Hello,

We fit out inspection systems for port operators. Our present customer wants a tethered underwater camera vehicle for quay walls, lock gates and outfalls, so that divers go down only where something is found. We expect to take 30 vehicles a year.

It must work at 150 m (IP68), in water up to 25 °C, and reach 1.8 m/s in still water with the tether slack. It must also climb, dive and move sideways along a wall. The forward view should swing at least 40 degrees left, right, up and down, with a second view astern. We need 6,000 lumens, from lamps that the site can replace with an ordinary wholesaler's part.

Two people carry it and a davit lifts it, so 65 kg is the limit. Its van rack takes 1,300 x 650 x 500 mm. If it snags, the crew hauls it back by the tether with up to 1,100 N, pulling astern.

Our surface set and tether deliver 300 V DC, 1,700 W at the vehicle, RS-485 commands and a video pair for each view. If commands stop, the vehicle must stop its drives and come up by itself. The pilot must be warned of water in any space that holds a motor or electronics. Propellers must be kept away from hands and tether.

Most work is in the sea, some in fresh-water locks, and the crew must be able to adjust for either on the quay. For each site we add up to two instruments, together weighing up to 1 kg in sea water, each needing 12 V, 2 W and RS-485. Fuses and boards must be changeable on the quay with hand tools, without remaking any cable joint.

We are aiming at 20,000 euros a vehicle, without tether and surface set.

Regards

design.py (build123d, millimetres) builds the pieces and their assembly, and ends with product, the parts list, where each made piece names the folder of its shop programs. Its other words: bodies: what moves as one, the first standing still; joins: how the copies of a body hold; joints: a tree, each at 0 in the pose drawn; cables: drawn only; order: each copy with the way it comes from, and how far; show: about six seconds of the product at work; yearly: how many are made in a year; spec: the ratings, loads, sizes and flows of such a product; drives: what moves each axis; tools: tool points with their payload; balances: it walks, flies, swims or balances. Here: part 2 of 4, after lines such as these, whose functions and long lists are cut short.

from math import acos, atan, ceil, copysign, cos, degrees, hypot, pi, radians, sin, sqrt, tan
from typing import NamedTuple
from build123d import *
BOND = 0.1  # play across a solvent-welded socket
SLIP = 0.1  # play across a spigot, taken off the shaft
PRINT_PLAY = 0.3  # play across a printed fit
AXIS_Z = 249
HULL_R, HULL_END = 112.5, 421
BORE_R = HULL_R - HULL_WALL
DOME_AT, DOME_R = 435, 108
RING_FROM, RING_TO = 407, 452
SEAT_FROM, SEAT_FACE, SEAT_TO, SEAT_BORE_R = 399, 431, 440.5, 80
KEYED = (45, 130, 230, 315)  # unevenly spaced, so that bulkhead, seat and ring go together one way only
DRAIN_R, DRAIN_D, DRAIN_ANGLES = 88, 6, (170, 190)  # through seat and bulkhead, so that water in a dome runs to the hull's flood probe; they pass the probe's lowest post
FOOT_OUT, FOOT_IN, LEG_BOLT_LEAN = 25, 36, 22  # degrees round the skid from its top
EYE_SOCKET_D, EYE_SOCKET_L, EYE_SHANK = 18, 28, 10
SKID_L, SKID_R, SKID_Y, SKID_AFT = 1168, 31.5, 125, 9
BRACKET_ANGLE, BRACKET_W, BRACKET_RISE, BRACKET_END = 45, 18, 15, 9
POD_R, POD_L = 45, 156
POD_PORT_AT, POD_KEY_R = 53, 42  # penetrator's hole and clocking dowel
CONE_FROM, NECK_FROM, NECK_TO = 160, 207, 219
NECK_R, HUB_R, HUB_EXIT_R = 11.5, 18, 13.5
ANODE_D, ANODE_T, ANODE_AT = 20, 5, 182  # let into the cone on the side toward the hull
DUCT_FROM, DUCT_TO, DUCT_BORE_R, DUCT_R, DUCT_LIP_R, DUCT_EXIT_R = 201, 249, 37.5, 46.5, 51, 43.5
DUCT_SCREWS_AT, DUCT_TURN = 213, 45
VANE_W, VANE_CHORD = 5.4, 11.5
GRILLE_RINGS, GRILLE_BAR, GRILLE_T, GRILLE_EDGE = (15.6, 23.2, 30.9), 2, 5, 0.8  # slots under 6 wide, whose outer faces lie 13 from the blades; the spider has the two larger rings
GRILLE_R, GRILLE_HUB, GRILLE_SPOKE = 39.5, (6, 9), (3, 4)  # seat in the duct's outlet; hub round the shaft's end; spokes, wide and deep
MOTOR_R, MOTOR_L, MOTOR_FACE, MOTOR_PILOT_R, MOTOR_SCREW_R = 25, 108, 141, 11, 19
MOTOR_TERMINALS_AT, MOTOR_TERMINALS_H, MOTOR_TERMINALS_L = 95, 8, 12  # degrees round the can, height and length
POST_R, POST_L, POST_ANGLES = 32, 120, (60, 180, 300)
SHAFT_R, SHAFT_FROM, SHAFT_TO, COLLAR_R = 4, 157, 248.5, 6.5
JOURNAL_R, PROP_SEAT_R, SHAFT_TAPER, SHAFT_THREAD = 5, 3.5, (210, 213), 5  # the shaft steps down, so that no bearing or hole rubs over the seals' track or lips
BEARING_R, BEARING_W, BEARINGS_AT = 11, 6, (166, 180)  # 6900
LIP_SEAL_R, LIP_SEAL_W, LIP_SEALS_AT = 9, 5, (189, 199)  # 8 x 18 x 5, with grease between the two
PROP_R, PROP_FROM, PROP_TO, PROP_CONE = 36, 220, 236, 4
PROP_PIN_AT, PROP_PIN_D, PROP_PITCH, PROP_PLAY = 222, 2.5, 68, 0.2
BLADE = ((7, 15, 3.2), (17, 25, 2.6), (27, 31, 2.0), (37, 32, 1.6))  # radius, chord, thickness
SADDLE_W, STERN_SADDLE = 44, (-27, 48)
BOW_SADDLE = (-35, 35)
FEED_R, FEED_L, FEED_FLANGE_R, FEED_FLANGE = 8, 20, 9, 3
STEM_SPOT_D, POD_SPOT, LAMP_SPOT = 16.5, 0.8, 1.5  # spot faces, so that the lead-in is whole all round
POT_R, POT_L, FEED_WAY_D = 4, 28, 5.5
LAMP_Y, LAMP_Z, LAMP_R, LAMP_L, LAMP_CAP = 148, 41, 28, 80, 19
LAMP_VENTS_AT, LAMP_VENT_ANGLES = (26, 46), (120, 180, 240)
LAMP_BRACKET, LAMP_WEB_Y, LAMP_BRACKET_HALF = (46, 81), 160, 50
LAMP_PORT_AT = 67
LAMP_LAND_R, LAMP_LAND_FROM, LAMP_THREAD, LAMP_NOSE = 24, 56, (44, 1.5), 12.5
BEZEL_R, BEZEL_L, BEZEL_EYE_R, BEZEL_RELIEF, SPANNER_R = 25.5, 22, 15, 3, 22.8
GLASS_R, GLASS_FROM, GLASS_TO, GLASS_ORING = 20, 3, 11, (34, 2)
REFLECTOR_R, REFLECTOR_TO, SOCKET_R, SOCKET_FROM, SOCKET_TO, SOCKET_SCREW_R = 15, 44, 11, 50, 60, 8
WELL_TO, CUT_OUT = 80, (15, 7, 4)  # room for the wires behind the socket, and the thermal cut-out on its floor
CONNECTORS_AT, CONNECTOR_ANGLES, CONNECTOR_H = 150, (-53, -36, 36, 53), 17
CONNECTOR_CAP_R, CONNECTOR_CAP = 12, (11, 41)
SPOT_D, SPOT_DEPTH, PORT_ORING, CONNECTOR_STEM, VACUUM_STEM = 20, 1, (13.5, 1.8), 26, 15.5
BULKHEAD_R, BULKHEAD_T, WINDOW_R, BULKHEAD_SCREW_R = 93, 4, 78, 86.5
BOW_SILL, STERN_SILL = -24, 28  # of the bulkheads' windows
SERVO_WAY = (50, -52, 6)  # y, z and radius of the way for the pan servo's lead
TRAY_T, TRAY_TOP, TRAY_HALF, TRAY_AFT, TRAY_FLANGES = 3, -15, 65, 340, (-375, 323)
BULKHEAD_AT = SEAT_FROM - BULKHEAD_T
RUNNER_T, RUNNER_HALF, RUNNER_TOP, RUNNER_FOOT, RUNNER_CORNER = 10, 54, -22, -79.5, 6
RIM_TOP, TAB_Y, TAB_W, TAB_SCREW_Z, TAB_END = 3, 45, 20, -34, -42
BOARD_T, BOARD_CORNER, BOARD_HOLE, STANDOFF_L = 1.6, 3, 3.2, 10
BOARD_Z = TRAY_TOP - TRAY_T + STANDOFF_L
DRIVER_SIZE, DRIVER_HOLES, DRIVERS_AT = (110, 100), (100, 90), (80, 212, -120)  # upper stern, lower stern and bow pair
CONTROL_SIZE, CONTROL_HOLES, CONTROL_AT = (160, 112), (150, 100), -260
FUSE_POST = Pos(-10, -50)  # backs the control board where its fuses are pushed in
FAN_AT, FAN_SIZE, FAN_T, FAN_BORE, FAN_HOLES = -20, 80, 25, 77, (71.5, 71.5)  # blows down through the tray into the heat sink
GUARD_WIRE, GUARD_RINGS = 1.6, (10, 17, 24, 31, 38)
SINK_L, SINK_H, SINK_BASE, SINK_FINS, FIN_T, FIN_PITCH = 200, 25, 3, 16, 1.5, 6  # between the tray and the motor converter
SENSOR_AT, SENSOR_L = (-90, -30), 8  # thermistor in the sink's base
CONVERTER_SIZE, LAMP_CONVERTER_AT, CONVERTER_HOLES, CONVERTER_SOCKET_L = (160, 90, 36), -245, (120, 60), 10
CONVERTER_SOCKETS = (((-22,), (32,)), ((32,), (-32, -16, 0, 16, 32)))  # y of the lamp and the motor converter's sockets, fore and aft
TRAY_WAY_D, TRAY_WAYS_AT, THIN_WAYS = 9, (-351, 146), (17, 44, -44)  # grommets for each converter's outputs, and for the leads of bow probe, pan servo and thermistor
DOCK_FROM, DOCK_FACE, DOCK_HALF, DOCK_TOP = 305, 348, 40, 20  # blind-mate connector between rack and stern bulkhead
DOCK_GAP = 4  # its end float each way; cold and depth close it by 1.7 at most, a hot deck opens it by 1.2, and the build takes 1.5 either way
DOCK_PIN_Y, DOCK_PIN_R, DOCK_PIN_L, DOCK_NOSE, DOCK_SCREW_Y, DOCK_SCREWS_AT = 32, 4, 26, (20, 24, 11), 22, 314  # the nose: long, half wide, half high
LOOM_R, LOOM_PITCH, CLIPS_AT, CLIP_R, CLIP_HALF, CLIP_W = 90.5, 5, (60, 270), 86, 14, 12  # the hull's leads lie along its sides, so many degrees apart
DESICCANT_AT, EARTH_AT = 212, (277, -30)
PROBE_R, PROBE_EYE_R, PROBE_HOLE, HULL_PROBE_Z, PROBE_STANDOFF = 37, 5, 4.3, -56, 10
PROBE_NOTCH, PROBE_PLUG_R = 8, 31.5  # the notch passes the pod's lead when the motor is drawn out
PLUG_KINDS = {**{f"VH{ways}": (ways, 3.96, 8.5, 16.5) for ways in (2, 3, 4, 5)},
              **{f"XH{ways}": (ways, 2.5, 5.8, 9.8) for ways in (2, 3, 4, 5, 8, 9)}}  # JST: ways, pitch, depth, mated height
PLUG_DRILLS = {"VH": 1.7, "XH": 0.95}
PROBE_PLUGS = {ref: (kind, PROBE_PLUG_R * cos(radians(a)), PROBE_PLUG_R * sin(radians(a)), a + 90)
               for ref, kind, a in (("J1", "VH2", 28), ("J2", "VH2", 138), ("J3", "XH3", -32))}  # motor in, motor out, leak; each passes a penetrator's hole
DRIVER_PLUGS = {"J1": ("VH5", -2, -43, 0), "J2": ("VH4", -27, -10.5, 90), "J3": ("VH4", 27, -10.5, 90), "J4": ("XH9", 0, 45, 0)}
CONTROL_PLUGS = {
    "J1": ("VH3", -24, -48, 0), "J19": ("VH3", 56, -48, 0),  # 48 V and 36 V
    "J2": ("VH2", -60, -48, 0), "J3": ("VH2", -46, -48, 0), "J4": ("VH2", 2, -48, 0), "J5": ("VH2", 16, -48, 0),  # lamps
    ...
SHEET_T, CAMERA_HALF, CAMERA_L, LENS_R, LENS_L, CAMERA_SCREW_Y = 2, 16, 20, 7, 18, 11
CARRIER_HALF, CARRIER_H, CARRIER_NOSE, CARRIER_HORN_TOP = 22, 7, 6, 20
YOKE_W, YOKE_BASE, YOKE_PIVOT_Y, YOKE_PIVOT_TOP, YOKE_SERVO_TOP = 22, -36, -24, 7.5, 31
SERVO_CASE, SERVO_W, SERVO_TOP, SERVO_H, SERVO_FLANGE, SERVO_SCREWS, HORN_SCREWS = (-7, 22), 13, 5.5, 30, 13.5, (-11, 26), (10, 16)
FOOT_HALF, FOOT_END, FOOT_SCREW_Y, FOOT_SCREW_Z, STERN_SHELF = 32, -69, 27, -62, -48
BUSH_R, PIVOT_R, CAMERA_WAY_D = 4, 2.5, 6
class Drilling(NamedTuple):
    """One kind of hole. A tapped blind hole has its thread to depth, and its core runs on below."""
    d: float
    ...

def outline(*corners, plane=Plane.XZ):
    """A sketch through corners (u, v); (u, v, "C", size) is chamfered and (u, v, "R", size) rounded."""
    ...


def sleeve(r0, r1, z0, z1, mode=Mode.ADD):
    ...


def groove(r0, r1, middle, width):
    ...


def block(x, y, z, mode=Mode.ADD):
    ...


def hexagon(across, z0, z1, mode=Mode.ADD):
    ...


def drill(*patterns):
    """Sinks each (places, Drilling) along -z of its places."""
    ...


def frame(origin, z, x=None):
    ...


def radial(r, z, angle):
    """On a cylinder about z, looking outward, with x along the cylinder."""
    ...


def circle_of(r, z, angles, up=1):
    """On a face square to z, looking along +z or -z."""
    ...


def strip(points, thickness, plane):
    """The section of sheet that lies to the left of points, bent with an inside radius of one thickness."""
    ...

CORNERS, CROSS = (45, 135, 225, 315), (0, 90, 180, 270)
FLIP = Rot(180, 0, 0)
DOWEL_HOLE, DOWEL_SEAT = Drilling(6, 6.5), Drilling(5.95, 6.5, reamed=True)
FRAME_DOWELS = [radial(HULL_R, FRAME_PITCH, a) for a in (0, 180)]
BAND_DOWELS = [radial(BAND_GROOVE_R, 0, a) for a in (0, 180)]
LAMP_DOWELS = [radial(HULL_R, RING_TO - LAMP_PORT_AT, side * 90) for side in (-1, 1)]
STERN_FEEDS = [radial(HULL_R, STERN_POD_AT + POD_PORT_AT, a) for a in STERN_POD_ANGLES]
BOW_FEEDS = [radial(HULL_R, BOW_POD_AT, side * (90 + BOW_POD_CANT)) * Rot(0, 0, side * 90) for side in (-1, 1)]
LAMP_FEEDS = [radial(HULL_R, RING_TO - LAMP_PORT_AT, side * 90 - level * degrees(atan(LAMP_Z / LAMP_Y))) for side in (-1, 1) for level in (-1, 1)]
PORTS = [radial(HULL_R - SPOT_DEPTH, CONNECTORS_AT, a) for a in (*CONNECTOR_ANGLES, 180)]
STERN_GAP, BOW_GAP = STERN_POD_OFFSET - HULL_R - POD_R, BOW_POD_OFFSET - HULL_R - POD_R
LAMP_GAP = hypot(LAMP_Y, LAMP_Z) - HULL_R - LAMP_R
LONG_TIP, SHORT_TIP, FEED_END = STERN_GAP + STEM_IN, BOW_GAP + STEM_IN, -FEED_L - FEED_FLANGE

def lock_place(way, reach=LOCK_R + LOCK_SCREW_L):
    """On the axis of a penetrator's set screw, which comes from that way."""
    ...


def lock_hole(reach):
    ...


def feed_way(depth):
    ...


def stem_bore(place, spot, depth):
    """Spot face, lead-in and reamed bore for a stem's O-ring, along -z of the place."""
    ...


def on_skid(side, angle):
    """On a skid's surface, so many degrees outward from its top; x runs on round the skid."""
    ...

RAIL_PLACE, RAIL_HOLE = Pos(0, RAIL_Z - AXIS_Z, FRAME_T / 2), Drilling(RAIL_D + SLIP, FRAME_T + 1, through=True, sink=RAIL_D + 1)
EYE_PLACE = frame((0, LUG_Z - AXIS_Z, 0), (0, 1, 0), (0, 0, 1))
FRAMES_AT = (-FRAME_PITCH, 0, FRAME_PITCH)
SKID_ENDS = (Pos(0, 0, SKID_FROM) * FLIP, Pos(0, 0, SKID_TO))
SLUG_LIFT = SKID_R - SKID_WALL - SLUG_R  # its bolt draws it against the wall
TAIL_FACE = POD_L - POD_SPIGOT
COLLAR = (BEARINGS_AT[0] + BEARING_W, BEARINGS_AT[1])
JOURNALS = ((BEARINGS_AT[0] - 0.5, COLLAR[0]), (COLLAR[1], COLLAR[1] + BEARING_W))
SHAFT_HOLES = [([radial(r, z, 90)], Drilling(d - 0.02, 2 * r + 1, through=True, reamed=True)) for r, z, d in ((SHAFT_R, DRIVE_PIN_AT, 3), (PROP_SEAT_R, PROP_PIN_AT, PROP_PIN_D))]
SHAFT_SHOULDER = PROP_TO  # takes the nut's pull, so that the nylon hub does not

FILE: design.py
def make_propeller_shaft():  # the seals run on hard chrome
    fore, aft, stud = JOURNALS[0][0], JOURNALS[1][1], SHAFT_THREAD / 2
    with BuildPart() as shaft:
        revolve(outline((0, SHAFT_FROM), (SHAFT_R, SHAFT_FROM, "C", 0.6), (SHAFT_R, fore), (JOURNAL_R, fore, "C", 0.4), (JOURNAL_R, COLLAR[0]), (COLLAR_R, COLLAR[0]),
                        (COLLAR_R, COLLAR[1]), (JOURNAL_R, COLLAR[1]), (JOURNAL_R, aft, "C", 0.4), (SHAFT_R, aft), (SHAFT_R, SHAFT_TAPER[0]), (PROP_SEAT_R, SHAFT_TAPER[1]),
                        (PROP_SEAT_R, SHAFT_SHOULDER, "C", 0.3), (stud, SHAFT_SHOULDER), (stud, SHAFT_TO, "C", 0.6), (0, SHAFT_TO)), Axis.Z)
        groove(stud - 0.6, stud, SHAFT_SHOULDER + 1.25, 2.5)
        drill(*SHAFT_HOLES)
    return shaft.part


RING_R = BEARING_R - SLIP / 2
WASHER_FROM, WASHER_BORE, WASHER_RELIEF, OUTER_RING_R = BEARINGS_AT[1] + BEARING_W, 8.6, 0.6, 9


def make_bearing_spacer():
    with BuildPart() as ring:
        revolve(outline((OUTER_RING_R, COLLAR[0]), (RING_R, COLLAR[0], "C", 0.4), (RING_R, COLLAR[1], "C", 0.4), (OUTER_RING_R, COLLAR[1])), Axis.Z)
    return ring.part


def make_seal_washer():  # backs the lip seals against the sea's push, and bears on the outer ring only
    with BuildPart() as ring:
        revolve(outline((WASHER_BORE / 2, WASHER_FROM + WASHER_RELIEF), (OUTER_RING_R - WASHER_RELIEF, WASHER_FROM + WASHER_RELIEF), (OUTER_RING_R, WASHER_FROM), (RING_R, WASHER_FROM, "C", 0.4),
                        (RING_R, LIP_SEALS_AT[0], "C", 0.4), (WASHER_BORE / 2, LIP_SEALS_AT[0])), Axis.Z)
    return ring.part


LANTERN, LANTERN_BORE = (LIP_SEALS_AT[0] + LIP_SEAL_W, LIP_SEALS_AT[1]), 13


def make_lantern_ring():  # backs the outer seal; the room inside it is packed with waterproof grease, which feeds both lips
    outside = LIP_SEAL_R - SLIP / 2
    with BuildPart() as ring:
        revolve(outline((LANTERN_BORE / 2, LANTERN[0]), (outside, LANTERN[0]), (outside, LANTERN[1], "C", 0.4), (LANTERN_BORE / 2, LANTERN[1])), Axis.Z)
    return ring.part


def propeller(hand):
    middle, slot = (PROP_FROM + PROP_TO) / 2, (PROP_PIN_D + PRINT_PLAY) / 2
    with BuildPart() as blade:
        for r, chord, thickness in BLADE:
            with BuildSketch(Plane.YZ.offset(r)):
                with Locations((0, middle)):
                    SlotOverall(chord, thickness, rotation=hand * degrees(atan(PROP_PITCH / (2 * pi * r))))
        loft()
        sleeve(0, PROP_R, PROP_FROM, PROP_TO, Mode.INTERSECT)
    with BuildPart() as wheel:
        revolve(outline((0, PROP_FROM), (11.5, PROP_FROM, "C", 0.5), (11.5, PROP_TO - 2), (10, PROP_TO), (0, PROP_TO)), Axis.Z)
        with PolarLocations(0, 3):
            add(blade.part)
        sleeve(0, PROP_SEAT_R + PRINT_PLAY / 2, PROP_FROM, PROP_TO, Mode.SUBTRACT)
        block((-slot, slot), (-8.4, 8.4), (PROP_FROM, PROP_PIN_AT + PROP_PIN_D / 2 + PROP_PLAY), Mode.SUBTRACT)
    return wheel.part


def make_right_propeller():
    return propeller(1)


def make_left_propeller():
    return propeller(-1)


CONE_BORE = SHAFT_THREAD + SLIP


def make_propeller_cone():
    with BuildPart() as cone:
        revolve(outline((CONE_BORE / 2, PROP_TO), (10, PROP_TO), (10, PROP_TO + 1), (6.5, PROP_TO + PROP_CONE), (CONE_BORE / 2, PROP_TO + PROP_CONE)), Axis.Z)
    return cone.part


def grille_ring(r, z):
    """A bar with rounded edges, which runs round the shaft and begins at z."""
    near, far, end = r - GRILLE_BAR / 2, r + GRILLE_BAR / 2, z + GRILLE_T
    revolve(outline((near, z, "R", GRILLE_EDGE), (far, z, "R", GRILLE_EDGE), (far, end, "R", GRILLE_EDGE), (near, end, "R", GRILLE_EDGE)), Axis.Z)


def make_duct_spider():  # its hub carries the cone's taper on to the propeller's, its vanes are streamlined, and its rings keep fingers and tether out of the inlet
    bore = NECK_R + PRINT_PLAY / 2
    with BuildPart() as spider:
        for plane in (Plane.YZ, Plane.XZ):
            with BuildSketch(plane):
                with Locations((0, DUCT_SCREWS_AT)):
                    Ellipse(VANE_W / 2, VANE_CHORD / 2)
            extrude(amount=DUCT_R, both=True)
        sleeve(bore, DUCT_BORE_R - PRINT_PLAY / 2, NECK_FROM, NECK_TO, Mode.INTERSECT)
        revolve(outline((bore, NECK_FROM), (HUB_R, NECK_FROM), (HUB_EXIT_R, NECK_TO), (bore, NECK_TO)), Axis.Z)
        for r in GRILLE_RINGS[1:]:
            grille_ring(r, NECK_FROM)
        drill(([radial(DUCT_BORE_R, DUCT_SCREWS_AT, a) for a in CROSS], Drilling(3.4, DUCT_BORE_R - NECK_R + 1, through=True)))
    return spider.part


DUCT_SCREWS = [radial(DUCT_R, DUCT_SCREWS_AT, a) for a in CROSS]
DUCT_HOLES = [(DUCT_SCREWS, Drilling(3.4, DUCT_R - DUCT_BORE_R + 1, through=True, sink=6.7))]


def make_duct():  # it keeps the blade tips from the tether and from hands at the side; spider and grille guard its ends
    with BuildPart() as duct:
        revolve(outline((DUCT_BORE_R, DUCT_FROM, "R", 9), (DUCT_LIP_R, DUCT_FROM, "R", 1.5), (DUCT_LIP_R, DUCT_FROM + 3), (DUCT_R, DUCT_FROM + 7, "R", 4), (DUCT_R, DUCT_TO - 11, "R", 40),
                        (DUCT_EXIT_R, DUCT_TO, "R", 2), (GRILLE_R, DUCT_TO), (GRILLE_R, DUCT_TO - GRILLE_T), (DUCT_BORE_R, DUCT_TO - GRILLE_T)), Axis.Z)
        drill(*DUCT_HOLES)
    return duct.part


def make_duct_grille():  # welded into the duct's outlet, and comes off with the duct
    fore, (eye, hub) = DUCT_TO - GRILLE_T, GRILLE_HUB
    with BuildPart() as grille:
        sleeve(DUCT_BORE_R, GRILLE_R - BOND / 2, fore, DUCT_TO)
        sleeve(0, hub, fore, DUCT_TO)
        for plane in (Plane.YZ, Plane.XZ):
            with BuildSketch(plane):
                with Locations((0, DUCT_TO - GRILLE_T / 2)):
                    RectangleRounded(*GRILLE_SPOKE, GRILLE_EDGE)
            extrude(amount=DUCT_BORE_R + 1, both=True)
        for r in GRILLE_RINGS:
            grille_ring(r, fore)
        sleeve(0, eye, fore, DUCT_TO, Mode.SUBTRACT)
    return grille.part


STERN_LOCK, BOW_LOCK, LAMP_LOCK = (-1, 0, 0), (0, 1, 0), (1, 0, 0)  # every set screw faces the bow
STERN_SADDLE_HOLES = [([FLIP], feed_way(STERN_GAP + 2)), ([lock_place(STERN_LOCK, -STERN_SADDLE[0])], lock_hole(-STERN_SADDLE[0]))]
BOW_SADDLE_HOLES = [([FLIP], feed_way(BOW_GAP + 2)), ([lock_place(BOW_LOCK, SADDLE_W / 2)], lock_hole(SADDLE_W / 2))]


def saddle(span, gap, hull_way, holes):
    """z = 0 is the hull's crest, and the pod lies along x. A PTFE setting pin in the penetrator's holes locates saddle and pod while their welds set."""
    with BuildPart() as seat:
        block(span, (-SADDLE_W / 2, SADDLE_W / 2), (-10, gap + 10))
        with Locations(frame((0, 0, -HULL_R), hull_way, (0, 0, -1))):
            Cylinder(HULL_R, POD_L, mode=Mode.SUBTRACT)
        with Locations(frame((0, 0, gap + POD_R), (1, 0, 0), (0, 0, 1))):
            Cylinder(POD_R, POD_L, mode=Mode.SUBTRACT)
        drill(*holes)
    return seat.part


def make_stern_saddle():
    return saddle(STERN_SADDLE, STERN_GAP, (1, 0, 0), STERN_SADDLE_HOLES)


def make_bow_saddle():
    return saddle(BOW_SADDLE, BOW_GAP, (0, 1, 0), BOW_SADDLE_HOLES)


# ---------------------------------------------------------------- lamps: z aft from the front, x toward the lead
def lamp_way(level):
    return Vector(LAMP_Y, level * LAMP_Z, 0).normalized()


LAMP_BRACKET_FORE = LAMP_PORT_AT - LAMP_BRACKET[0]
BRACKET_FEEDS = [frame(lamp_way(level) * HULL_R, lamp_way(level), (0, 0, -1)) for level in (-1, 1)]
LAMP_BRACKET_HOLES = [([feed * FLIP for feed in BRACKET_FEEDS], feed_way(ceil(LAMP_GAP + 2))), ([frame((HULL_R, 0, 0), (-1, 0, 0))], DOWEL_HOLE),
                      ([feed * lock_place(LAMP_LOCK, LAMP_BRACKET_FORE) for feed in BRACKET_FEEDS], lock_hole(LAMP_BRACKET_FORE))]


def make_lamp_bracket():
    with BuildPart() as bracket:
        with BuildSketch(Plane.XY.offset(-LAMP_BRACKET_FORE)):
            Rectangle(LAMP_WEB_Y, 2 * LAMP_BRACKET_HALF, align=(Align.MIN, Align.CENTER))
            Circle(HULL_R, mode=Mode.SUBTRACT)
            with Locations((LAMP_Y, -LAMP_Z), (LAMP_Y, LAMP_Z)):
                Circle(LAMP_R, mode=Mode.SUBTRACT)
        extrude(amount=LAMP_BRACKET[1] - LAMP_BRACKET[0])
        drill(*LAMP_BRACKET_HOLES)
    return bracket.part


SHROUD_STEP = BEZEL_L + 0.5
SHROUD_HOLES = [([radial(LAMP_R, z, a) for z in LAMP_VENTS_AT for a in LAMP_VENT_ANGLES], Drilling(5, 5, through=True)),
                ([radial(LAMP_R, LAMP_PORT_AT, 0)], Drilling(2 * FEED_R, 6, through=True, reamed=True))]


def make_lamp_shroud():  # the sea runs through its vents and cools the lamp
    bore, mouth = LAMP_LAND_R + 0.1, BEZEL_R + 0.2
    with BuildPart() as shroud:
        revolve(outline((mouth, 0), (LAMP_R, 0, "C", 0.5), (LAMP_R, LAMP_L, "C", 0.5), (bore, LAMP_L, "C", 0.5), (bore, SHROUD_STEP), (mouth, SHROUD_STEP)), Axis.Z)
        drill(*SHROUD_HOLES)
    return shroud.part


SOCKET_SCREWS = circle_of(SOCKET_SCREW_R, SOCKET_TO, (90, 270), -1)
SOCKET_POSTS = [p * Pos(0, 0, SOCKET_TO - WELL_TO) for p in SOCKET_SCREWS]
WELL_R = SOCKET_R + 2
LAMP_STEM_BORE = (radial(LAMP_LAND_R, LAMP_PORT_AT, 0), LAMP_SPOT, LAMP_LAND_R - WELL_R + 3)
LAMP_BODY_HOLES = [(SOCKET_POSTS, Drilling(2.5, 7, tapped=True))]


def make_lamp_body():  # it slides into its shroud without a lead; the penetrator then enters it and pins it there
    waist, spigot = LAMP_THREAD[0] / 2, GLASS_ORING[0] / 2
    with BuildPart() as body:
        with BuildSketch(Plane.XZ):
            with BuildLine():
                Polyline((3, LAMP_L + LAMP_CAP), (0, LAMP_L + LAMP_CAP), (0, WELL_TO), (WELL_R, WELL_TO), (WELL_R, REFLECTOR_TO), (REFLECTOR_R, REFLECTOR_TO), (REFLECTOR_R, GLASS_TO),
                         (spigot, GLASS_TO), (spigot, LAMP_NOSE), (waist - 1, LAMP_NOSE), (waist, LAMP_NOSE + 1), (waist, LAMP_LAND_FROM - 2),
                         (LAMP_LAND_R, LAMP_LAND_FROM), (LAMP_LAND_R, LAMP_L), (LAMP_R, LAMP_L), (LAMP_R, LAMP_L + 2))
                RadiusArc((LAMP_R, LAMP_L + 2), (3, LAMP_L + LAMP_CAP), -33)
            make_face()
        revolve(axis=Axis.Z)
        groove(waist - 1.1, waist, BEZEL_L + 3, 4)
        stem_bore(*LAMP_STEM_BORE)
        drill(*LAMP_BODY_HOLES)
    return body.part


BEZEL_HOLES = [(circle_of(SPANNER_R, 0, (90, 270), -1), Drilling(2.5, 3))]  # for a pin spanner


def make_lamp_bezel():  # the glass lies loose in it, and comes away with it; it presses the glass onto a face seal
    thread, nest = LAMP_THREAD[0] / 2, GLASS_R + 0.15
    with BuildPart() as bezel:
        revolve(outline((BEZEL_EYE_R, 0, "C", 1), (BEZEL_R, 0, "C", 0.5), (BEZEL_R, BEZEL_L), (thread, BEZEL_L), (thread, GLASS_TO), (nest, GLASS_TO), (nest, GLASS_FROM),
                        (BEZEL_EYE_R, GLASS_FROM)), Axis.Z)
        groove(thread, thread + 0.3, GLASS_TO + BEZEL_RELIEF / 2, BEZEL_RELIEF)
        drill(*BEZEL_HOLES)
    return bezel.part


def make_reflector():
    outside, front = REFLECTOR_R - SLIP / 2, GLASS_TO + 0.1
    with BuildPart() as reflector:
        with BuildSketch(Plane.XZ):
            with BuildLine():
                Polyline((outside - 1, front), (outside, front), (outside, REFLECTOR_TO - 0.5), (outside - 0.5, REFLECTOR_TO), (7, REFLECTOR_TO))
                RadiusArc((7, REFLECTOR_TO), (outside - 1, front), 80)
            make_face()
        revolve(axis=Axis.Z)
    return reflector.part


# ---------------------------------------------------------------- electronics rack
BULKHEAD_SCREWS = circle_of(BULKHEAD_SCREW_R, 0, [a + 90 for a in KEYED], -1)
TAB_SCREWS = [Pos(y, TAB_SCREW_Z, BULKHEAD_T) for y in (-TAB_Y, TAB_Y)]
FOOT_SCREWS = [Pos(y, FOOT_SCREW_Z, BULKHEAD_T) for y in (-FOOT_SCREW_Y, FOOT_SCREW_Y)]
HULL_PROBE = Pos(0, HULL_PROBE_Z, -PROBE_STANDOFF) * FLIP * Rot(0, 0, -90)
PROBE_HOLES = circle_of(POST_R, 0, POST_ANGLES)
BULKHEAD_THREADS = [(FOOT_SCREWS + [HULL_PROBE * p * Pos(0, 0, -PROBE_STANDOFF) for p in PROBE_HOLES], Drilling(4, BULKHEAD_T + 1, through=True, tapped=True))]


DOCK_Z = (TRAY_TOP + DOCK_TOP) / 2
DOCK_SOCKET_SCREWS = [Pos(y, DOCK_Z, BULKHEAD_T) for y in (-DOCK_SCREW_Y, DOCK_SCREW_Y)]


def bulkhead(sill, screws, *ways):
    """x across, y up, z toward the dome."""
    with BuildPart() as disc:
        with BuildSketch():
            Circle(BULKHEAD_R)
            for x, y, r in ways:
                with Locations((x, y)):
                    Circle(r, mode=Mode.SUBTRACT)
        extrude(amount=BULKHEAD_T)
        with BuildSketch() as window:
            Circle(WINDOW_R)
            with Locations((0, sill)):
                Rectangle(2 * BULKHEAD_R, 2 * BULKHEAD_R, align=(Align.CENTER, Align.MAX), mode=Mode.SUBTRACT)
            fillet(window.vertices().filter_by(lambda v: abs(v.Y - sill) < 0.01), 6)
        extrude(amount=BULKHEAD_T, mode=Mode.SUBTRACT)
        drill((BULKHEAD_SCREWS + screws, Drilling(4.5, BULKHEAD_T + 1, through=True)), *BULKHEAD_THREADS,
              (circle_of(DRAIN_R, 0, [a + 90 for a in DRAIN_ANGLES], -1), Drilling(DRAIN_D, BULKHEAD_T + 1, through=True)))
    return disc.part


def make_bulkhead():
    return bulkhead(BOW_SILL, TAB_SCREWS, (-SERVO_WAY[0], *SERVO_WAY[1:]))


def make_stern_bulkhead():
    return bulkhead(STERN_SILL, DOCK_SOCKET_SCREWS)


RUNNER_SCREWS = [Pos(y, TAB_SCREW_Z, RUNNER_T) for y in (-TAB_Y, TAB_Y)]
RUNNER_HOLES = [(RUNNER_SCREWS, Drilling(4.5, RUNNER_T + 1, through=True))]


def make_runner():
    """Its lower corners carry the rack's tail along the bore, and bring it level with the dock's pins."""
    with BuildPart() as runner:
        with BuildSketch():
            with Locations((0, (RUNNER_TOP + RUNNER_FOOT) / 2)):
                RectangleRounded(2 * RUNNER_HALF, RUNNER_TOP - RUNNER_FOOT, RUNNER_CORNER)
        extrude(amount=RUNNER_T)
        drill(*RUNNER_HOLES)
    return runner.part


def four_holes(pitch):
    return [Pos(sx * pitch[0] / 2, sy * pitch[1] / 2, 0) for sx in (-1, 1) for sy in (-1, 1)]


DRIVERS = [Pos(x, 0, BOARD_Z) for x in DRIVERS_AT]
CONTROL = Pos(CONTROL_AT, 0, BOARD_Z)
BOARD_POSTS = [board * hole for board, pitch in [*[(d, DRIVER_HOLES) for d in DRIVERS], (CONTROL, CONTROL_HOLES)] for hole in four_holes(pitch)] + [CONTROL * FUSE_POST]
CONVERTERS = [Pos(LAMP_CONVERTER_AT, 0, TRAY_TOP - TRAY_T), Pos(FAN_AT, 0, TRAY_TOP - TRAY_T - SINK_H)]
CONVERTER_TOPS = [Pos(x, 0, TRAY_TOP) for x in (LAMP_CONVERTER_AT, FAN_AT)]
SINK, SENSOR = CONVERTERS[1], Pos(*SENSOR_AT) * FLIP
CONVERTER_SCREWS = four_holes(CONVERTER_HOLES)
FAN, FAN_SCREWS, EARTH = Pos(FAN_AT, 0, TRAY_TOP), four_holes(FAN_HOLES), Pos(*EARTH_AT, TRAY_TOP) * Rot(0, 0, 180)
DOCK_PLUG_SCREWS = [Pos(DOCK_SCREWS_AT, y, TRAY_TOP) * FLIP for y in (-DOCK_SCREW_Y, DOCK_SCREW_Y)]
TRAY_WAYS = [Pos(x, y, TRAY_TOP) for x, across in zip(TRAY_WAYS_AT, (CONVERTER_SOCKETS[0][0] + THIN_WAYS, CONVERTER_SOCKETS[1][1][:-1])) for y in across]
TRAY_NUTS = [frame((x, y, TAB_SCREW_Z), (-x, 0, 0)) for x in (TRAY_T - BULKHEAD_AT, TRAY_AFT - TRAY_T) for y in (-TAB_Y, TAB_Y)]
TRAY_HOLES = [([FAN * p for p in FAN_SCREWS], Drilling(4, TRAY_T + 1, through=True, tapped=True)), ([EARTH], Drilling(4, TRAY_T + 1, through=True)),
              ([p * Pos(0, 0, -TRAY_T) * FLIP for p in TRAY_NUTS], Drilling(5.4, TRAY_T + 1, through=True))]
STANDOFF_HOLES = ([p * Pos(0, 0, TRAY_TOP - BOARD_Z) for p in BOARD_POSTS], Drilling(4.2, TRAY_T + 1, through=True))


def make_tray():
    """It carries the boards above and the converters below. It spreads the lamp converter's heat, and roofs the heat sink's fins."""
    under = TRAY_TOP - TRAY_T
    with BuildPart() as tray:
        extrude(strip([(-TRAY_HALF, RIM_TOP), (-TRAY_HALF, under), (TRAY_HALF, under), (TRAY_HALF, RIM_TOP)], TRAY_T, Plane.YZ.offset(TRAY_FLANGES[0])),
                TRAY_FLANGES[1] - TRAY_FLANGES[0], dir=(1, 0, 0))
        for y in (-TAB_Y, TAB_Y):
            extrude(strip([(TRAY_T - BULKHEAD_AT, TAB_END), (TRAY_T - BULKHEAD_AT, under), (TRAY_AFT - TRAY_T, under), (TRAY_AFT - TRAY_T, TAB_END)], TRAY_T, Plane.XZ.offset(y)), TAB_W / 2, both=True)
        drill(*TRAY_HOLES, STANDOFF_HOLES, ([FAN], Drilling(FAN_BORE - 2, TRAY_T + 1, through=True)),
              ([c * s for c in CONVERTER_TOPS for s in CONVERTER_SCREWS] + [p * FLIP for p in DOCK_PLUG_SCREWS], Drilling(4.5, TRAY_T + 1, through=True)),
              (TRAY_WAYS, Drilling(TRAY_WAY_D, TRAY_T + 1, through=True)))
    return tray.part


SINK_W = (SINK_FINS - 1) * FIN_PITCH + FIN_T
SINK_HOLES = [([p * FLIP for p in CONVERTER_SCREWS], Drilling(4.3, SINK_BASE + 1, through=True)), ([SENSOR], Drilling(4, SINK_BASE + 1, through=True, tapped=True))]


def make_heat_sink():
    """The motor converter lies on its base, in heat-conducting paste. The fins stand against the tray, so that all the fan's air runs along them, fore and aft."""
    with BuildPart() as sink:
        with BuildSketch(Plane.YZ):
            Rectangle(SINK_W, SINK_BASE, align=(Align.CENTER, Align.MIN))
            with GridLocations(FIN_PITCH, 0, SINK_FINS, 1):
                Rectangle(FIN_T, SINK_H, align=(Align.CENTER, Align.MIN))
        extrude(amount=SINK_L / 2, both=True)
        drill(*SINK_HOLES)
    return sink.part


def lead_holes(plugs):
    for kind, x, y, angle in plugs.values():
        ways, pitch = PLUG_KINDS[kind][:2]
        with Locations(Pos(x, y) * Rot(0, 0, angle)), GridLocations(pitch, 0, ways, 1):
            Circle(PLUG_DRILLS[kind[:2]] / 2, mode=Mode.SUBTRACT)


def plain_board(size, pitch, plugs, *posts):
    with BuildPart() as board:
        with BuildSketch():
            RectangleRounded(*size, BOARD_CORNER)
            with Locations(*four_holes(pitch), *posts):
                Circle(BOARD_HOLE / 2, mode=Mode.SUBTRACT)
            lead_holes(plugs)
        extrude(amount=BOARD_T)
    return board.part


def make_driver_board():
    return plain_board(DRIVER_SIZE, DRIVER_HOLES, DRIVER_PLUGS)


def make_control_board():
    return plain_board(CONTROL_SIZE, CONTROL_HOLES, CONTROL_PLUGS, FUSE_POST)


def make_flood_probe():
    """Bare contacts lie all round its rim, so that it works whichever side is down."""
    with BuildPart() as board:
        with BuildSketch():
            Circle(PROBE_R)
            Circle(PROBE_EYE_R, mode=Mode.SUBTRACT)
            with Locations((PROBE_R, 0)):
                SlotOverall(2 * PROBE_NOTCH, PROBE_NOTCH, mode=Mode.SUBTRACT)
            with Locations(*PROBE_HOLES):
                Circle(PROBE_HOLE / 2, mode=Mode.SUBTRACT)
            lead_holes(PROBE_PLUGS)
        extrude(amount=BOARD_T)
    return board.part


# ---------------------------------------------------------------- camera mount, from the dome's centre
PAN_SERVO = frame((0, 0, YOKE_BASE), (0, 0, 1), (0, 1, 0))
TILT_SERVO = frame((0, CARRIER_HALF, 0), (0, -1, 0), (0, 0, 1))
PIVOT = frame((0, -CARRIER_HALF, 0), (0, -1, 0), (0, 0, 1))
SERVO_EARS = [Pos(x, 0, -SERVO_FLANGE) * FLIP for x in SERVO_SCREWS]

HORN_HOLES = [Pos(x, 0, SHEET_T) for x in HORN_SCREWS]
CAMERA_SCREWS = [frame((CAMERA_L + SHEET_T, y, 0), (1, 0, 0)) for y in (-CAMERA_SCREW_Y, CAMERA_SCREW_Y)]
CAMERA_WAY = frame((CAMERA_L + SHEET_T, 0, 0), (1, 0, 0))
FOOT_AT = DOME_AT - SEAT_FROM


def in_sheet(d, **kind):
    return Drilling(d, SHEET_T + 0.5, through=True, **kind)


def servo_window(servo):
    with Locations(servo * Pos(sum(SERVO_CASE) / 2, 0, SHEET_T / 2 - SERVO_FLANGE)):
        Box(SERVO_CASE[1] - SERVO_CASE[0] + 0.6, SERVO_W + 0.6, SHEET_T + 1, mode=Mode.SUBTRACT)


def foot_screws(x):
    return [frame((x - SHEET_T, y, FOOT_SCREW_Z), (-1, 0, 0)) for y in (-FOOT_SCREW_Y, FOOT_SCREW_Y)]


PAN_BRACKET_THREADS = [([PAN_SERVO * ear for ear in SERVO_EARS], in_sheet(2, tapped=True))]


def make_pan_bracket():
    shelf = YOKE_BASE - SERVO_FLANGE
    with BuildPart() as bracket:
        extrude(strip([(-13, shelf), (FOOT_AT - SHEET_T, shelf), (FOOT_AT - SHEET_T, FOOT_END)], SHEET_T, Plane.XZ), FOOT_HALF + 1, both=True)
        fillet(bracket.edges().filter_by(Axis.X).group_by(Axis.Z)[0] + bracket.edges().filter_by(Axis.Z).group_by(Axis.X)[0], 4)
        servo_window(PAN_SERVO)
        drill(*PAN_BRACKET_THREADS, (foot_screws(FOOT_AT), in_sheet(4.5)))
    return bracket.part


YOKE_HOLES = [([TILT_SERVO * ear for ear in SERVO_EARS], in_sheet(2, tapped=True)), ([frame((0, YOKE_PIVOT_Y - SHEET_T, 0), (0, -1, 0))], in_sheet(2 * BUSH_R, reamed=True)),
              ([PAN_SERVO * hole for hole in HORN_HOLES], in_sheet(2.4))]


def make_yoke():
    pivot, servo = YOKE_PIVOT_Y - SHEET_T, CARRIER_HALF + SERVO_FLANGE
    with BuildPart() as yoke:
        extrude(strip([(pivot, YOKE_PIVOT_TOP), (pivot, YOKE_BASE), (servo, YOKE_BASE), (servo, YOKE_SERVO_TOP)], SHEET_T, Plane.YZ), YOKE_W / 2, both=True)
        fillet(yoke.edges().filter_by(Axis.Y).filter_by(lambda e: e.center().Z > 0), 5)
        servo_window(TILT_SERVO)
        drill(*YOKE_HOLES)
    return yoke.part


CARRIER_HOLES = [([PIVOT], in_sheet(3.1)), ([TILT_SERVO * hole for hole in HORN_HOLES], in_sheet(2.4))]


def make_camera_carrier():
    back = CAMERA_L + SHEET_T
    with BuildPart() as carrier:
        extrude(strip([(-CARRIER_NOSE, -CARRIER_HALF), (back, -CARRIER_HALF), (back, CARRIER_HALF), (-CARRIER_NOSE, CARRIER_HALF)], SHEET_T, Plane.XY), CARRIER_H, both=True)
        block((-CARRIER_NOSE, CARRIER_NOSE), (CARRIER_HALF - SHEET_T, CARRIER_HALF), (0, CARRIER_HORN_TOP))
        fillet(carrier.edges().filter_by(Axis.Y).filter_by(lambda e: e.center().X < CARRIER_NOSE + 1), 3)
        drill(*CARRIER_HOLES, (CAMERA_SCREWS, in_sheet(2.9)), ([CAMERA_WAY], in_sheet(CAMERA_WAY_D)))
    return carrier.part


def make_stern_camera_bracket():
    foot = FOOT_AT - SHEET_T
    with BuildPart() as bracket:
        extrude(strip([(CAMERA_L, CARRIER_H), (CAMERA_L, STERN_SHELF), (foot, STERN_SHELF), (foot, FOOT_END)], SHEET_T, Plane.XZ), FOOT_HALF + 1, both=True)
        ends = bracket.edges().filter_by(Axis.X).group_by(Axis.Z)
        fillet(ends[0] + ends[-1], 4)
        drill((foot_screws(FOOT_AT), in_sheet(4.5)), (CAMERA_SCREWS, in_sheet(2.9)), ([CAMERA_WAY], in_sheet(CAMERA_WAY_D)))
    return bracket.part


BUSH_SHOULDER = -YOKE_PIVOT_Y - CARRIER_HALF
PIVOT_L = BUSH_SHOULDER + SHEET_T + 1.2


def make_tilt_bush():
    with BuildPart() as bush:
        revolve(outline((PIVOT_R, 0.2), (BUSH_R + 1.5, 0.2), (BUSH_R + 1.5, BUSH_SHOULDER), (BUSH_R + 0.03, BUSH_SHOULDER), (BUSH_R + 0.03, PIVOT_L - 0.2, "C", 0.4), (PIVOT_R, PIVOT_L - 0.2)), Axis.Z)
    return bush.part


PIVOT_HEAD, PIVOT_SLOT, PIVOT_STUD, PIVOT_RELIEF = 2.5, (1, 1.2), 5.5, 1.2


def make_tilt_pivot():
    journal, top = PIVOT_R - 0.03, PIVOT_L + PIVOT_HEAD
    with BuildPart() as pivot:
        revolve(outline((0, -PIVOT_STUD), (1.5, -PIVOT_STUD, "C", 0.4), (1.5, 0), (journal, 0), (journal, PIVOT_L), (3.75, PIVOT_L), (3.75, top, "C", 0.4), (0, top)), Axis.Z)
        groove(1.1, 1.5, -PIVOT_RELIEF / 2, PIVOT_RELIEF)
        block((-4, 4), (-PIVOT_SLOT[0] / 2, PIVOT_SLOT[0] / 2), (top - PIVOT_SLOT[1], top), Mode.SUBTRACT)
    return pivot.part


# ---------------------------------------------------------------- bought parts
def make_cap_screw(d, length):  # ISO 4762
    head, key = {2: (3.8, 1.5), 2.5: (4.5, 2), 3: (5.5, 2.5), 4: (7, 3), 5: (8.5, 4), 8: (13, 6)}[d]
    with BuildPart() as screw:
        revolve(outline((0, -length), (d / 2, -length, "C", d / 10), (d / 2, 0), (head / 2, 0), (head / 2, d, "C", d / 10), (0, d)), Axis.Z)
        hexagon(key, 0.45 * d, d, Mode.SUBTRACT)
    return screw.part


def make_button_screw(d, length):  # ISO 7380
    (head, key), h = {3: (5.7, 2), 4: (7.6, 2.5), 6: (10.5, 4)}[d], 0.55 * d
    r = head / 2
    with BuildPart() as screw:
        revolve(outline((0, -length), (d / 2, -length, "C", d / 10), (d / 2, 0), (r, 0), (r, 0.15 * h), (0.75 * r, 0.65 * h), (0.42 * r, h), (0, h)), Axis.Z)
        hexagon(key, 0.4 * h, h, Mode.SUBTRACT)
    return screw.part


def make_countersunk_screw(d, length):  # ISO 10642
    r = 1.12 * d
    with BuildPart() as screw:
        revolve(outline((0, -length), (d / 2, -length, "C", d / 10), (d / 2, d / 2 - r), (r, 0), (0, 0)), Axis.Z)
        hexagon({3: 2, 4: 2.5}[d], -0.44 * d, 0, Mode.SUBTRACT)
    return screw.part


def make_hex_bolt(length):  # ISO 4017 M6
    with BuildPart() as bolt:
        hexagon(10, 0, 4)
        revolve(outline((0, -length), (3, -length, "C", 0.6), (3, 0), (0, 0)), Axis.Z)
    return bolt.part


def make_set_screw(d, length):  # ISO 4026
    with BuildPart() as screw:
        revolve(outline((0, -length), (d / 2, -length, "C", 0.12 * d), (d / 2, 0), (0, 0)), Axis.Z)
        hexagon(d / 2, -d / 2, 0, Mode.SUBTRACT)
    return screw.part


def make_locknut(d):  # ISO 10511
    across, flats, height = {4: (7, 3.2, 5), 5: (8, 4.7, 6.2), 6: (10, 5.2, 7)}[d]
    with BuildPart() as nut:
        hexagon(across, 0, flats)
        revolve(outline((0, flats), (0.47 * across, flats), (0.4 * across, height), (0, height)), Axis.Z)
        sleeve(0, d / 2, 0, height, Mode.SUBTRACT)
    return nut.part


def make_clinch_nut():  # M4
    with BuildPart() as nut:
        sleeve(2, 3.95, 0, 2)
        sleeve(2, 2.7, -0.9, 0)
    return nut.part


def make_stud():  # self-clinching, M4 x 10
    with BuildPart() as stud:
        revolve(outline((0, 0), (2, 0), (2, 10, "C", 0.45), (0, 10)), Axis.Z)
    return stud.part


def make_rod(d, length):
    with BuildPart() as rod:
        revolve(outline((0, -length), (d / 2, -length, "C", d / 10), (d / 2, 0), (0, 0)), Axis.Z)
    return rod.part


TERMINAL_T, TERMINAL_END = 0.8, (-18, 0, 2.8)


def make_ring_terminal():  # M4
    with BuildPart() as terminal:
        sleeve(2.15, 4, 0, TERMINAL_T)
        block((-10, -3), (-2, 2), (0, TERMINAL_T))
        with Locations(frame(TERMINAL_END, (1, 0, 0))):
            Cylinder(2.5, 10, align=(Align.CENTER, Align.CENTER, Align.MIN))
    return terminal.part


def make_nut(d, across, height):
    with BuildPart() as nut:
        hexagon(across, 0, height)
        sleeve(0, d / 2, 0, height, Mode.SUBTRACT)
    return nut.part


def make_dowel(d, length):  # ISO 2338
    with BuildPart() as pin:
        revolve(outline((0, 0), (d / 2, 0, "C", d / 10), (d / 2, length, "C", d / 10), (0, length)), Axis.Z)
    return pin.part


def make_oring(bore, cord):
    with BuildPart() as ring:
        Torus((bore + cord) / 2, cord / 2)
    return ring.part


def make_sleeve(r0, r1, z0, z1):
    with BuildPart() as ring:
        sleeve(r0, r1, z0, z1)
    return ring.part


def make_potting():  # a water block: inside it the jackets are stripped and each core is soldered solid, so that no water runs along a lead
    return make_sleeve(0, POT_R, -POT_L, 0)


def make_grommet(bore, hole, sheet, flanges):
    with BuildPart() as grommet:
        sleeve(bore / 2, hole / 2, -sheet, 0)
        for z in (0, -sheet - 1.5)[:flanges]:
            sleeve(bore / 2, hole / 2 + 1, z, z + 1.5)
    return grommet.part


def make_fan():
    with BuildPart() as fan:
        with BuildSketch():
            RectangleRounded(FAN_SIZE, FAN_SIZE, 3)
            Circle(FAN_BORE / 2, mode=Mode.SUBTRACT)
            with Locations(*FAN_SCREWS):
                Circle(2.2, mode=Mode.SUBTRACT)
        extrude(amount=FAN_T)
        with BuildSketch():
            with PolarLocations(0, 2, angular_range=180):
                Rectangle(FAN_SIZE, 2)
        extrude(amount=1.5)
        sleeve(0, 17, 0, FAN_T - 1)
        with Locations(*[Rot(0, 0, 360 * k / 7) * Pos(26, 0, FAN_T / 2) * Rot(45, 0, 0) for k in range(7)]):
            Box(22, 18, 1)
    return fan.part


def make_fan_guard():  # its round wire is drawn square
    with BuildPart() as guard:
        with BuildSketch():
            with PolarLocations(0, 2, 45, 180):
                Rectangle(hypot(*FAN_HOLES), GUARD_WIRE)
            with Locations(*FAN_SCREWS):
                Circle(2.2 + GUARD_WIRE)
                Circle(2.2, mode=Mode.SUBTRACT)
        extrude(amount=GUARD_WIRE)
        for r in GUARD_RINGS:
            sleeve(r - GUARD_WIRE / 2, r + GUARD_WIRE / 2, 0, GUARD_WIRE)
    return guard.part


def make_thermistor():  # in a screw, M4 x 6
    with BuildPart() as sensor:
        hexagon(7, 0, SENSOR_L)
        revolve(outline((0, -6), (2, -6, "C", 0.4), (2, 0), (0, 0)), Axis.Z)
    return sensor.part


def make_anode():
    with BuildPart() as anode:
        revolve(outline((0, -ANODE_T), (ANODE_D / 2, -ANODE_T), (ANODE_D / 2, 0, "C", 1), (0, 0)), Axis.Z)
        drill(([Pos()], Drilling(4.5, ANODE_T + 1, through=True, sink=9)))
    return anode.part


def make_lip_seal():
    with BuildPart() as seal:
        revolve(outline((SHAFT_R + 0.6, 0), (LIP_SEAL_R, 0, "C", 0.4), (LIP_SEAL_R, LIP_SEAL_W), (7.5, LIP_SEAL_W), (7.5, 1.6), (5.8, 1.6), (5.4, 4.2), (4.5, 4.2),
                        (SHAFT_R - 0.1, 3.4)), Axis.Z)
    return seal.part


def make_hex_post(length, stud, d=4, across=7):  # male below and female above
    with BuildPart() as post:
        hexagon(across, 0, length)
        sleeve(0, d / 2, -stud, 0)
        sleeve(0, d / 2, length - 8, length, Mode.SUBTRACT)
    return post.part


MOTOR_REAR = MOTOR_FACE - MOTOR_L
MOTOR_TERMINALS = Rot(0, 0, MOTOR_TERMINALS_AT) * Pos(MOTOR_R + MOTOR_TERMINALS_H / 2, 0, MOTOR_REAR + MOTOR_TERMINALS_L)


def make_motor_stator():
    with BuildPart() as can:
        revolve(outline((0, MOTOR_REAR), (MOTOR_R, MOTOR_REAR, "C", 1), (MOTOR_R, MOTOR_FACE, "C", 1), (MOTOR_PILOT_R, MOTOR_FACE), (MOTOR_PILOT_R, MOTOR_FACE + 2), (SHAFT_R + 0.03, MOTOR_FACE + 2),
                        (SHAFT_R + 0.03, MOTOR_FACE - 10), (18, MOTOR_FACE - 10), (18, MOTOR_REAR + 10), (SHAFT_R + 0.03, MOTOR_REAR + 10), (SHAFT_R + 0.03, MOTOR_REAR + 3), (0, MOTOR_REAR + 3)), Axis.Z)
        with Locations(MOTOR_TERMINALS):
            block((-MOTOR_TERMINALS_H / 2 - 1, MOTOR_TERMINALS_H / 2), (-4, 4), (2 - MOTOR_TERMINALS_L, 0))
        drill((circle_of(MOTOR_SCREW_R, MOTOR_FACE, CORNERS), Drilling(4, 7, flat=True)))
    return can.part


def make_motor_rotor():
    with BuildPart() as rotor:
        revolve(outline((0, MOTOR_REAR + 3.2), (SHAFT_R, MOTOR_REAR + 3.2), (SHAFT_R, MOTOR_REAR + 10.2), (8, MOTOR_REAR + 10.2), (8, MOTOR_REAR + 22), (17.5, MOTOR_REAR + 22), (17.5, MOTOR_FACE - 10.2),
                        (SHAFT_R, MOTOR_FACE - 10.2), (SHAFT_R, SHAFT_FROM - 1, "C", 0.4), (0, SHAFT_FROM - 1)), Axis.Z)
        block((SHAFT_R - 0.5, SHAFT_R), (-SHAFT_R, SHAFT_R), (TAIL_FACE, SHAFT_FROM), Mode.SUBTRACT)
    return rotor.part


def make_eye_bolt(across, wire, height):  # M8
    with BuildPart() as eye:
        with Locations(frame((0, 0, height), (0, 1, 0), (0, 0, 1))):
            Torus((across - wire) / 2, wire / 2)
        block((-across, across), (-across, across), (-across, 1), Mode.SUBTRACT)
        revolve(outline((0, -EYE_SHANK), (4, -EYE_SHANK, "C", 0.8), (4, 0), (12, 0), (12, 2.5, "C", 1), (0, 2.5)), Axis.Z)
    return eye.part


def make_nylon_screw():  # M8 x 20
    with BuildPart() as screw:
        revolve(outline((0, -20), (4, -20, "C", 0.8), (4, 0), (6.5, 0), (6.5, 6, "R", 2), (0, 6)), Axis.Z)
        block((-6.5, 6.5), (-0.8, 0.8), (3.5, 6), Mode.SUBTRACT)
    return screw.part


def port_stem(d, length, head):
    revolve(outline((0, -length), (d / 2, -length, "C", 0.8), (d / 2, 0), (9.75, 0), (9.75, head, "C", 0.8), (0, head)), Axis.Z)
    sleeve(6.5, 8.9, 0, 1.4, Mode.SUBTRACT)


def make_vacuum_plug():
    with BuildPart() as plug:
        port_stem(8, VACUUM_STEM, 7)
        hexagon(6, 2, 7, Mode.SUBTRACT)
    return plug.part


CONNECTOR_NOSE = frame((0, 0, CONNECTOR_H), (1, 0, 0))


def make_connector():
    with BuildPart() as elbow:
        port_stem(12, CONNECTOR_STEM, 3)
        hexagon(16, 3, 8)
        sleeve(0, 6, 8, CONNECTOR_H)
        with Locations(CONNECTOR_NOSE * Pos(0, 0, -7.5)):
            add(Solid.revolve(outline((0, 0), (7, 0, "R", 5), (7, CONNECTOR_CAP[0] + 4), (9, CONNECTOR_CAP[0] + 4), (9, CONNECTOR_CAP[0] + 7.5), (8, CONNECTOR_CAP[0] + 7.5),
                                      (8, CONNECTOR_CAP[0] + 21, "C", 0.8), (0, CONNECTOR_CAP[0] + 21)).face(), 360, Axis.Z))
    return elbow.part


def make_connector_cap():
    near, far = CONNECTOR_CAP
    with BuildPart() as cap:
        revolve(outline((8, near), (CONNECTOR_CAP_R, near, "C", 1), (CONNECTOR_CAP_R, far, "R", 2.5), (0, far), (0, near + 15), (8, near + 15)), Axis.Z)
    return cap.part


def make_lamp_socket():  # GY6.35
    with BuildPart() as socket:
        sleeve(0, SOCKET_R, SOCKET_FROM, SOCKET_TO)
        drill(([p * Pos(0, 0, SOCKET_TO - SOCKET_FROM) for p in SOCKET_SCREWS], Drilling(5, 5, flat=True)), ([p * FLIP for p in SOCKET_SCREWS], Drilling(2.9, 6, through=True)),
              (circle_of(6.35 / 2, SOCKET_FROM, (0, 180), -1), Drilling(1.25, 8, flat=True)))
    return socket.part


def make_cut_out():
    length, width, height = CUT_OUT
    with BuildPart() as switch:
        with BuildSketch(Plane.XY.offset(WELL_TO)):
            RectangleRounded(length, width, 1.5)
        extrude(amount=-height)
    return switch.part


def make_bulb():  # GY6.35
    with BuildPart() as bulb:
        revolve(outline((0, SOCKET_FROM - 36), (5.75, SOCKET_FROM - 36, "R", 5), (5.75, SOCKET_FROM - 10, "R", 2), (0, SOCKET_FROM - 10)), Axis.Z)
        block((-5, 5), (-1.8, 1.8), (SOCKET_FROM - 11, SOCKET_FROM))
        with Locations(*circle_of(6.35 / 2, SOCKET_FROM + 3.75, (0, 180))):
            Cylinder(1.25 / 2, 7.5)
    return bulb.part


def make_servo_case():
    with BuildPart() as case:
        block(SERVO_CASE, (-SERVO_W / 2, SERVO_W / 2), (-SERVO_TOP - SERVO_H, -SERVO_TOP))
        block((SERVO_SCREWS[0] - 3, SERVO_SCREWS[1] + 3), (-SERVO_W / 2, SERVO_W / 2), (-SERVO_FLANGE - 2, -SERVO_FLANGE))
        drill(([Pos(0, 0, -SERVO_TOP)], Drilling(6.06, 8, flat=True)), (SERVO_EARS, Drilling(2.4, 1, through=True)))
    return case.part


def make_servo_horn():
    with BuildPart() as horn:
        with BuildSketch():
            with Locations((HORN_SCREWS[1] / 2, 0)):
                SlotCenterToCenter(HORN_SCREWS[1], 8)
            with Locations(*[(x, 0) for x in HORN_SCREWS]):
                Circle(1, mode=Mode.SUBTRACT)
        extrude(amount=-4)
        sleeve(0, 3, -SERVO_TOP - 7.9, -4)
    return horn.part


def make_camera():
    with BuildPart() as camera:
        block((0, CAMERA_L), (-CAMERA_HALF, CAMERA_HALF), (-CAMERA_HALF, CAMERA_HALF))
        fillet(camera.edges().filter_by(Axis.X), 3)
        with Locations(frame((0, 0, 0), (-1, 0, 0))):
            add(Solid.revolve(outline((0, 0), (LENS_R + 1, 0), (LENS_R + 1, 7), (LENS_R - 1, 7), (LENS_R - 1, LENS_L - 5), (LENS_R, LENS_L - 5), (LENS_R, LENS_L), (LENS_R - 1, LENS_L),
                                      (LENS_R - 3, LENS_L - 2), (0, LENS_L - 1.5)).face(), 360, Axis.Z))
        drill(([p * Pos(0, 0, -SHEET_T) for p in CAMERA_SCREWS], Drilling(2.5, 6, flat=True)))
    return camera.part


def converter_socket(k, end, n):
    """The mouth of a socket on the fore (0) or aft (1) end of the lamp (0) or motor (1) converter."""
    return Vector((-1, 1)[end] * (CONVERTER_SIZE[0] / 2 + CONVERTER_SOCKET_L), CONVERTER_SOCKETS[k][end][n], -CONVERTER_SIZE[2] / 2)


def make_converter(k):
    length, width, height = CONVERTER_SIZE
    with BuildPart() as case:
        block((-length / 2, length / 2), (-width / 2, width / 2), (-height, 0))
        for y in range(-36, 37, 12):
            block((-length / 2, length / 2), (y - 4, y + 4), (-height, 6 - height), Mode.SUBTRACT)
        for x, y, z in [converter_socket(k, end, n) for end, row in enumerate(CONVERTER_SOCKETS[k]) for n in range(len(row))]:
            block((x, 0), (y - 6, y + 6), (z - 5, z + 5))
        drill((CONVERTER_SCREWS, Drilling(4, 8, flat=True)))
    return case.part


DOCK_PINS = [frame((DOCK_FACE, y, DOCK_Z), (1, 0, 0)) for y in (-DOCK_PIN_Y, DOCK_PIN_Y)]
DOCK_SOCKET_THREADS = [frame((BULKHEAD_AT, y, DOCK_Z), (1, 0, 0)) for y in (-DOCK_SCREW_Y, DOCK_SCREW_Y)]


def dock_nose(play, spare, mode):
    length, wide, high = (size + play for size in DOCK_NOSE)
    block((DOCK_FACE, DOCK_FACE + length + spare), (-wide, wide), (DOCK_Z - high, DOCK_Z + high), mode)


def make_dock_plug():  # the rack's half
    with BuildPart() as dock:
        block((DOCK_FROM, DOCK_FACE), (-DOCK_HALF, DOCK_HALF), (TRAY_TOP, DOCK_TOP))
        dock_nose(0, 0, Mode.ADD)
        drill((DOCK_PINS, Drilling(2 * DOCK_PIN_R + 0.4, DOCK_PIN_L + DOCK_GAP + 1, flat=True, sink=12)), (DOCK_PLUG_SCREWS, Drilling(4, 8, flat=True)))
    return dock.part


def make_dock_socket():  # the hull's half; each lead has a keyed plug of its own in its top
    pin = outline((0, -DOCK_PIN_L), (1, -DOCK_PIN_L), (DOCK_PIN_R, 8 - DOCK_PIN_L), (DOCK_PIN_R, DOCK_GAP), (0, DOCK_GAP))
    with BuildPart() as dock:
        block((DOCK_FACE + DOCK_GAP, BULKHEAD_AT), (-DOCK_HALF, DOCK_HALF), (TRAY_TOP, DOCK_TOP))
        dock_nose(0.5, DOCK_GAP, Mode.SUBTRACT)
        with Locations(*DOCK_PINS):
            add(Solid.revolve(pin.face(), 360, Axis.Z))
        drill((DOCK_SOCKET_THREADS, Drilling(4, 8, flat=True)))
    return dock.part


def make_loom_clip():  # its hinged bar is drawn shut
    with BuildPart() as clip:
        for inner, outer, half_w, half, mode in ((CLIP_R, BORE_R, CLIP_W / 2, CLIP_HALF, Mode.ADD), (CLIP_R + 1.5, BORE_R - 2, CLIP_W, CLIP_HALF - 1.5, Mode.SUBTRACT)):
            section = outline((inner, -half_w), (outer, -half_w), (outer, half_w), (inner, half_w), plane=Plane.XZ.rotated((0, 0, -half)))
            revolve(section, Axis.Z, 2 * half, mode=mode)
    return clip.part


def make_plug(kind):
    """A shrouded header with its keyed plug in it."""
    ways, pitch, depth, height = PLUG_KINDS[kind]
    half = (ways - 1) * pitch / 2 + 2
    with BuildPart() as plug:
        block((-half, half), (-depth / 2, depth / 2), (0, 0.6 * height))
        block((0.6 - half, half - 0.6), (0.8 - depth / 2, depth / 2 - 0.8), (0, height))
        block((-1.5, 1.5), (-depth / 2, 0), (0, 0.85 * height))
    return plug.part


def make_desiccant():
    with BuildPart() as tin:
        with BuildSketch():
            RectangleRounded(54, 100, 6)
        extrude(amount=14)
    return tin.part


# ---------------------------------------------------------------- places
ON_AXIS = Pos(0, 0, AXIS_Z)
BOW, STERN = ENDS = [ON_AXIS * frame((0, 0, 0), (way, 0, 0), (0, 0, 1)) for way in (-1, 1)]
STATIONS = [ON_AXIS * frame((x, 0, 0), (way, 0, 0), (0, way, 0)) for x, way in zip(FRAMES_AT, (-1, 1, 1))]
BOW_LUG = STATIONS[0] * Rot(0, 180, 0)
RAIL_END, TETHER_EYE = STATIONS[0] * RAIL_PLACE, STATIONS[2] * EYE_PLACE
DOWELS = [*[BOW * p for p in FRAME_DOWELS], *[STERN * p for p in BAND_DOWELS + FRAME_DOWELS], *[BOW * p for p in LAMP_DOWELS]]
POD_FEEDS = [STERN * p for p in STERN_FEEDS] + [BOW * p for p in BOW_FEEDS]
FEEDS = POD_FEEDS + [BOW * p for p in LAMP_FEEDS]
TIPS = [feed * Pos(0, 0, tip) for feed, tip in zip(FEEDS, [LONG_TIP] * 4 + [SHORT_TIP] * 2 + [LONG_TIP] * 4)]
SADDLE_PLACES = [*POD_FEEDS[:5], POD_FEEDS[5] * Rot(0, 0, 180)]
LOCKS = [place * lock_place(side) for place, side in zip(SADDLE_PLACES + FEEDS[6:], [STERN_LOCK] * 4 + [BOW_LOCK] * 2 + [LAMP_LOCK] * 4)]
CLIPS = [end * Pos(0, 0, z) * Rot(0, 0, side * 90) for end in ENDS for z in CLIPS_AT for side in (-1, 1)]
PODS = [feed * frame((-POD_PORT_AT, 0, gap + POD_R), (1, 0, 0), (0, 0, -1)) for feed, gap in zip(POD_FEEDS, [STERN_GAP] * 4 + [BOW_GAP] * 2)]
DUCTS = [pod * Rot(0, 0, turn) for pod, turn in zip(PODS, [0] * 2 + [DUCT_TURN] * 4)]
POD_NAMES = ["upper port", "upper starboard", "lower port", "lower starboard", "bow port", "bow starboard"]
SKIDS = [frame((0, side * SKID_Y, SKID_R), (1, 0, 0), (0, 0, 1)) for side in (-1, 1)]
CAPS = [s * end for s in SKIDS for end in SKID_ENDS]
SLUGS = [s * Pos(0, 0, z) * turn * Rot(0, 0, -LEG_BOLT_LEAN) * Pos(SLUG_LIFT, 0, 0) for s, turn in zip(SKIDS, (Rot(), FLIP)) for z in FRAMES_AT]
BRACKETS = [station * on_skid(side, BRACKET_ANGLE) for station, sides in zip(STATIONS[::2], ((1, -1), (-1, 1))) for side in sides]
LAMP_BRACKETS = [ON_AXIS * frame((LAMP_PORT_AT - RING_TO, 0, 0), (1, 0, 0), (0, side, 0)) for side in (-1, 1)]
LAMPS = [b * frame((LAMP_Y, level * LAMP_Z, -LAMP_PORT_AT), (0, 0, 1), -lamp_way(level)) for b in LAMP_BRACKETS for level in (-1, 1)]
HULL_PORTS = [BOW * p for p in PORTS]
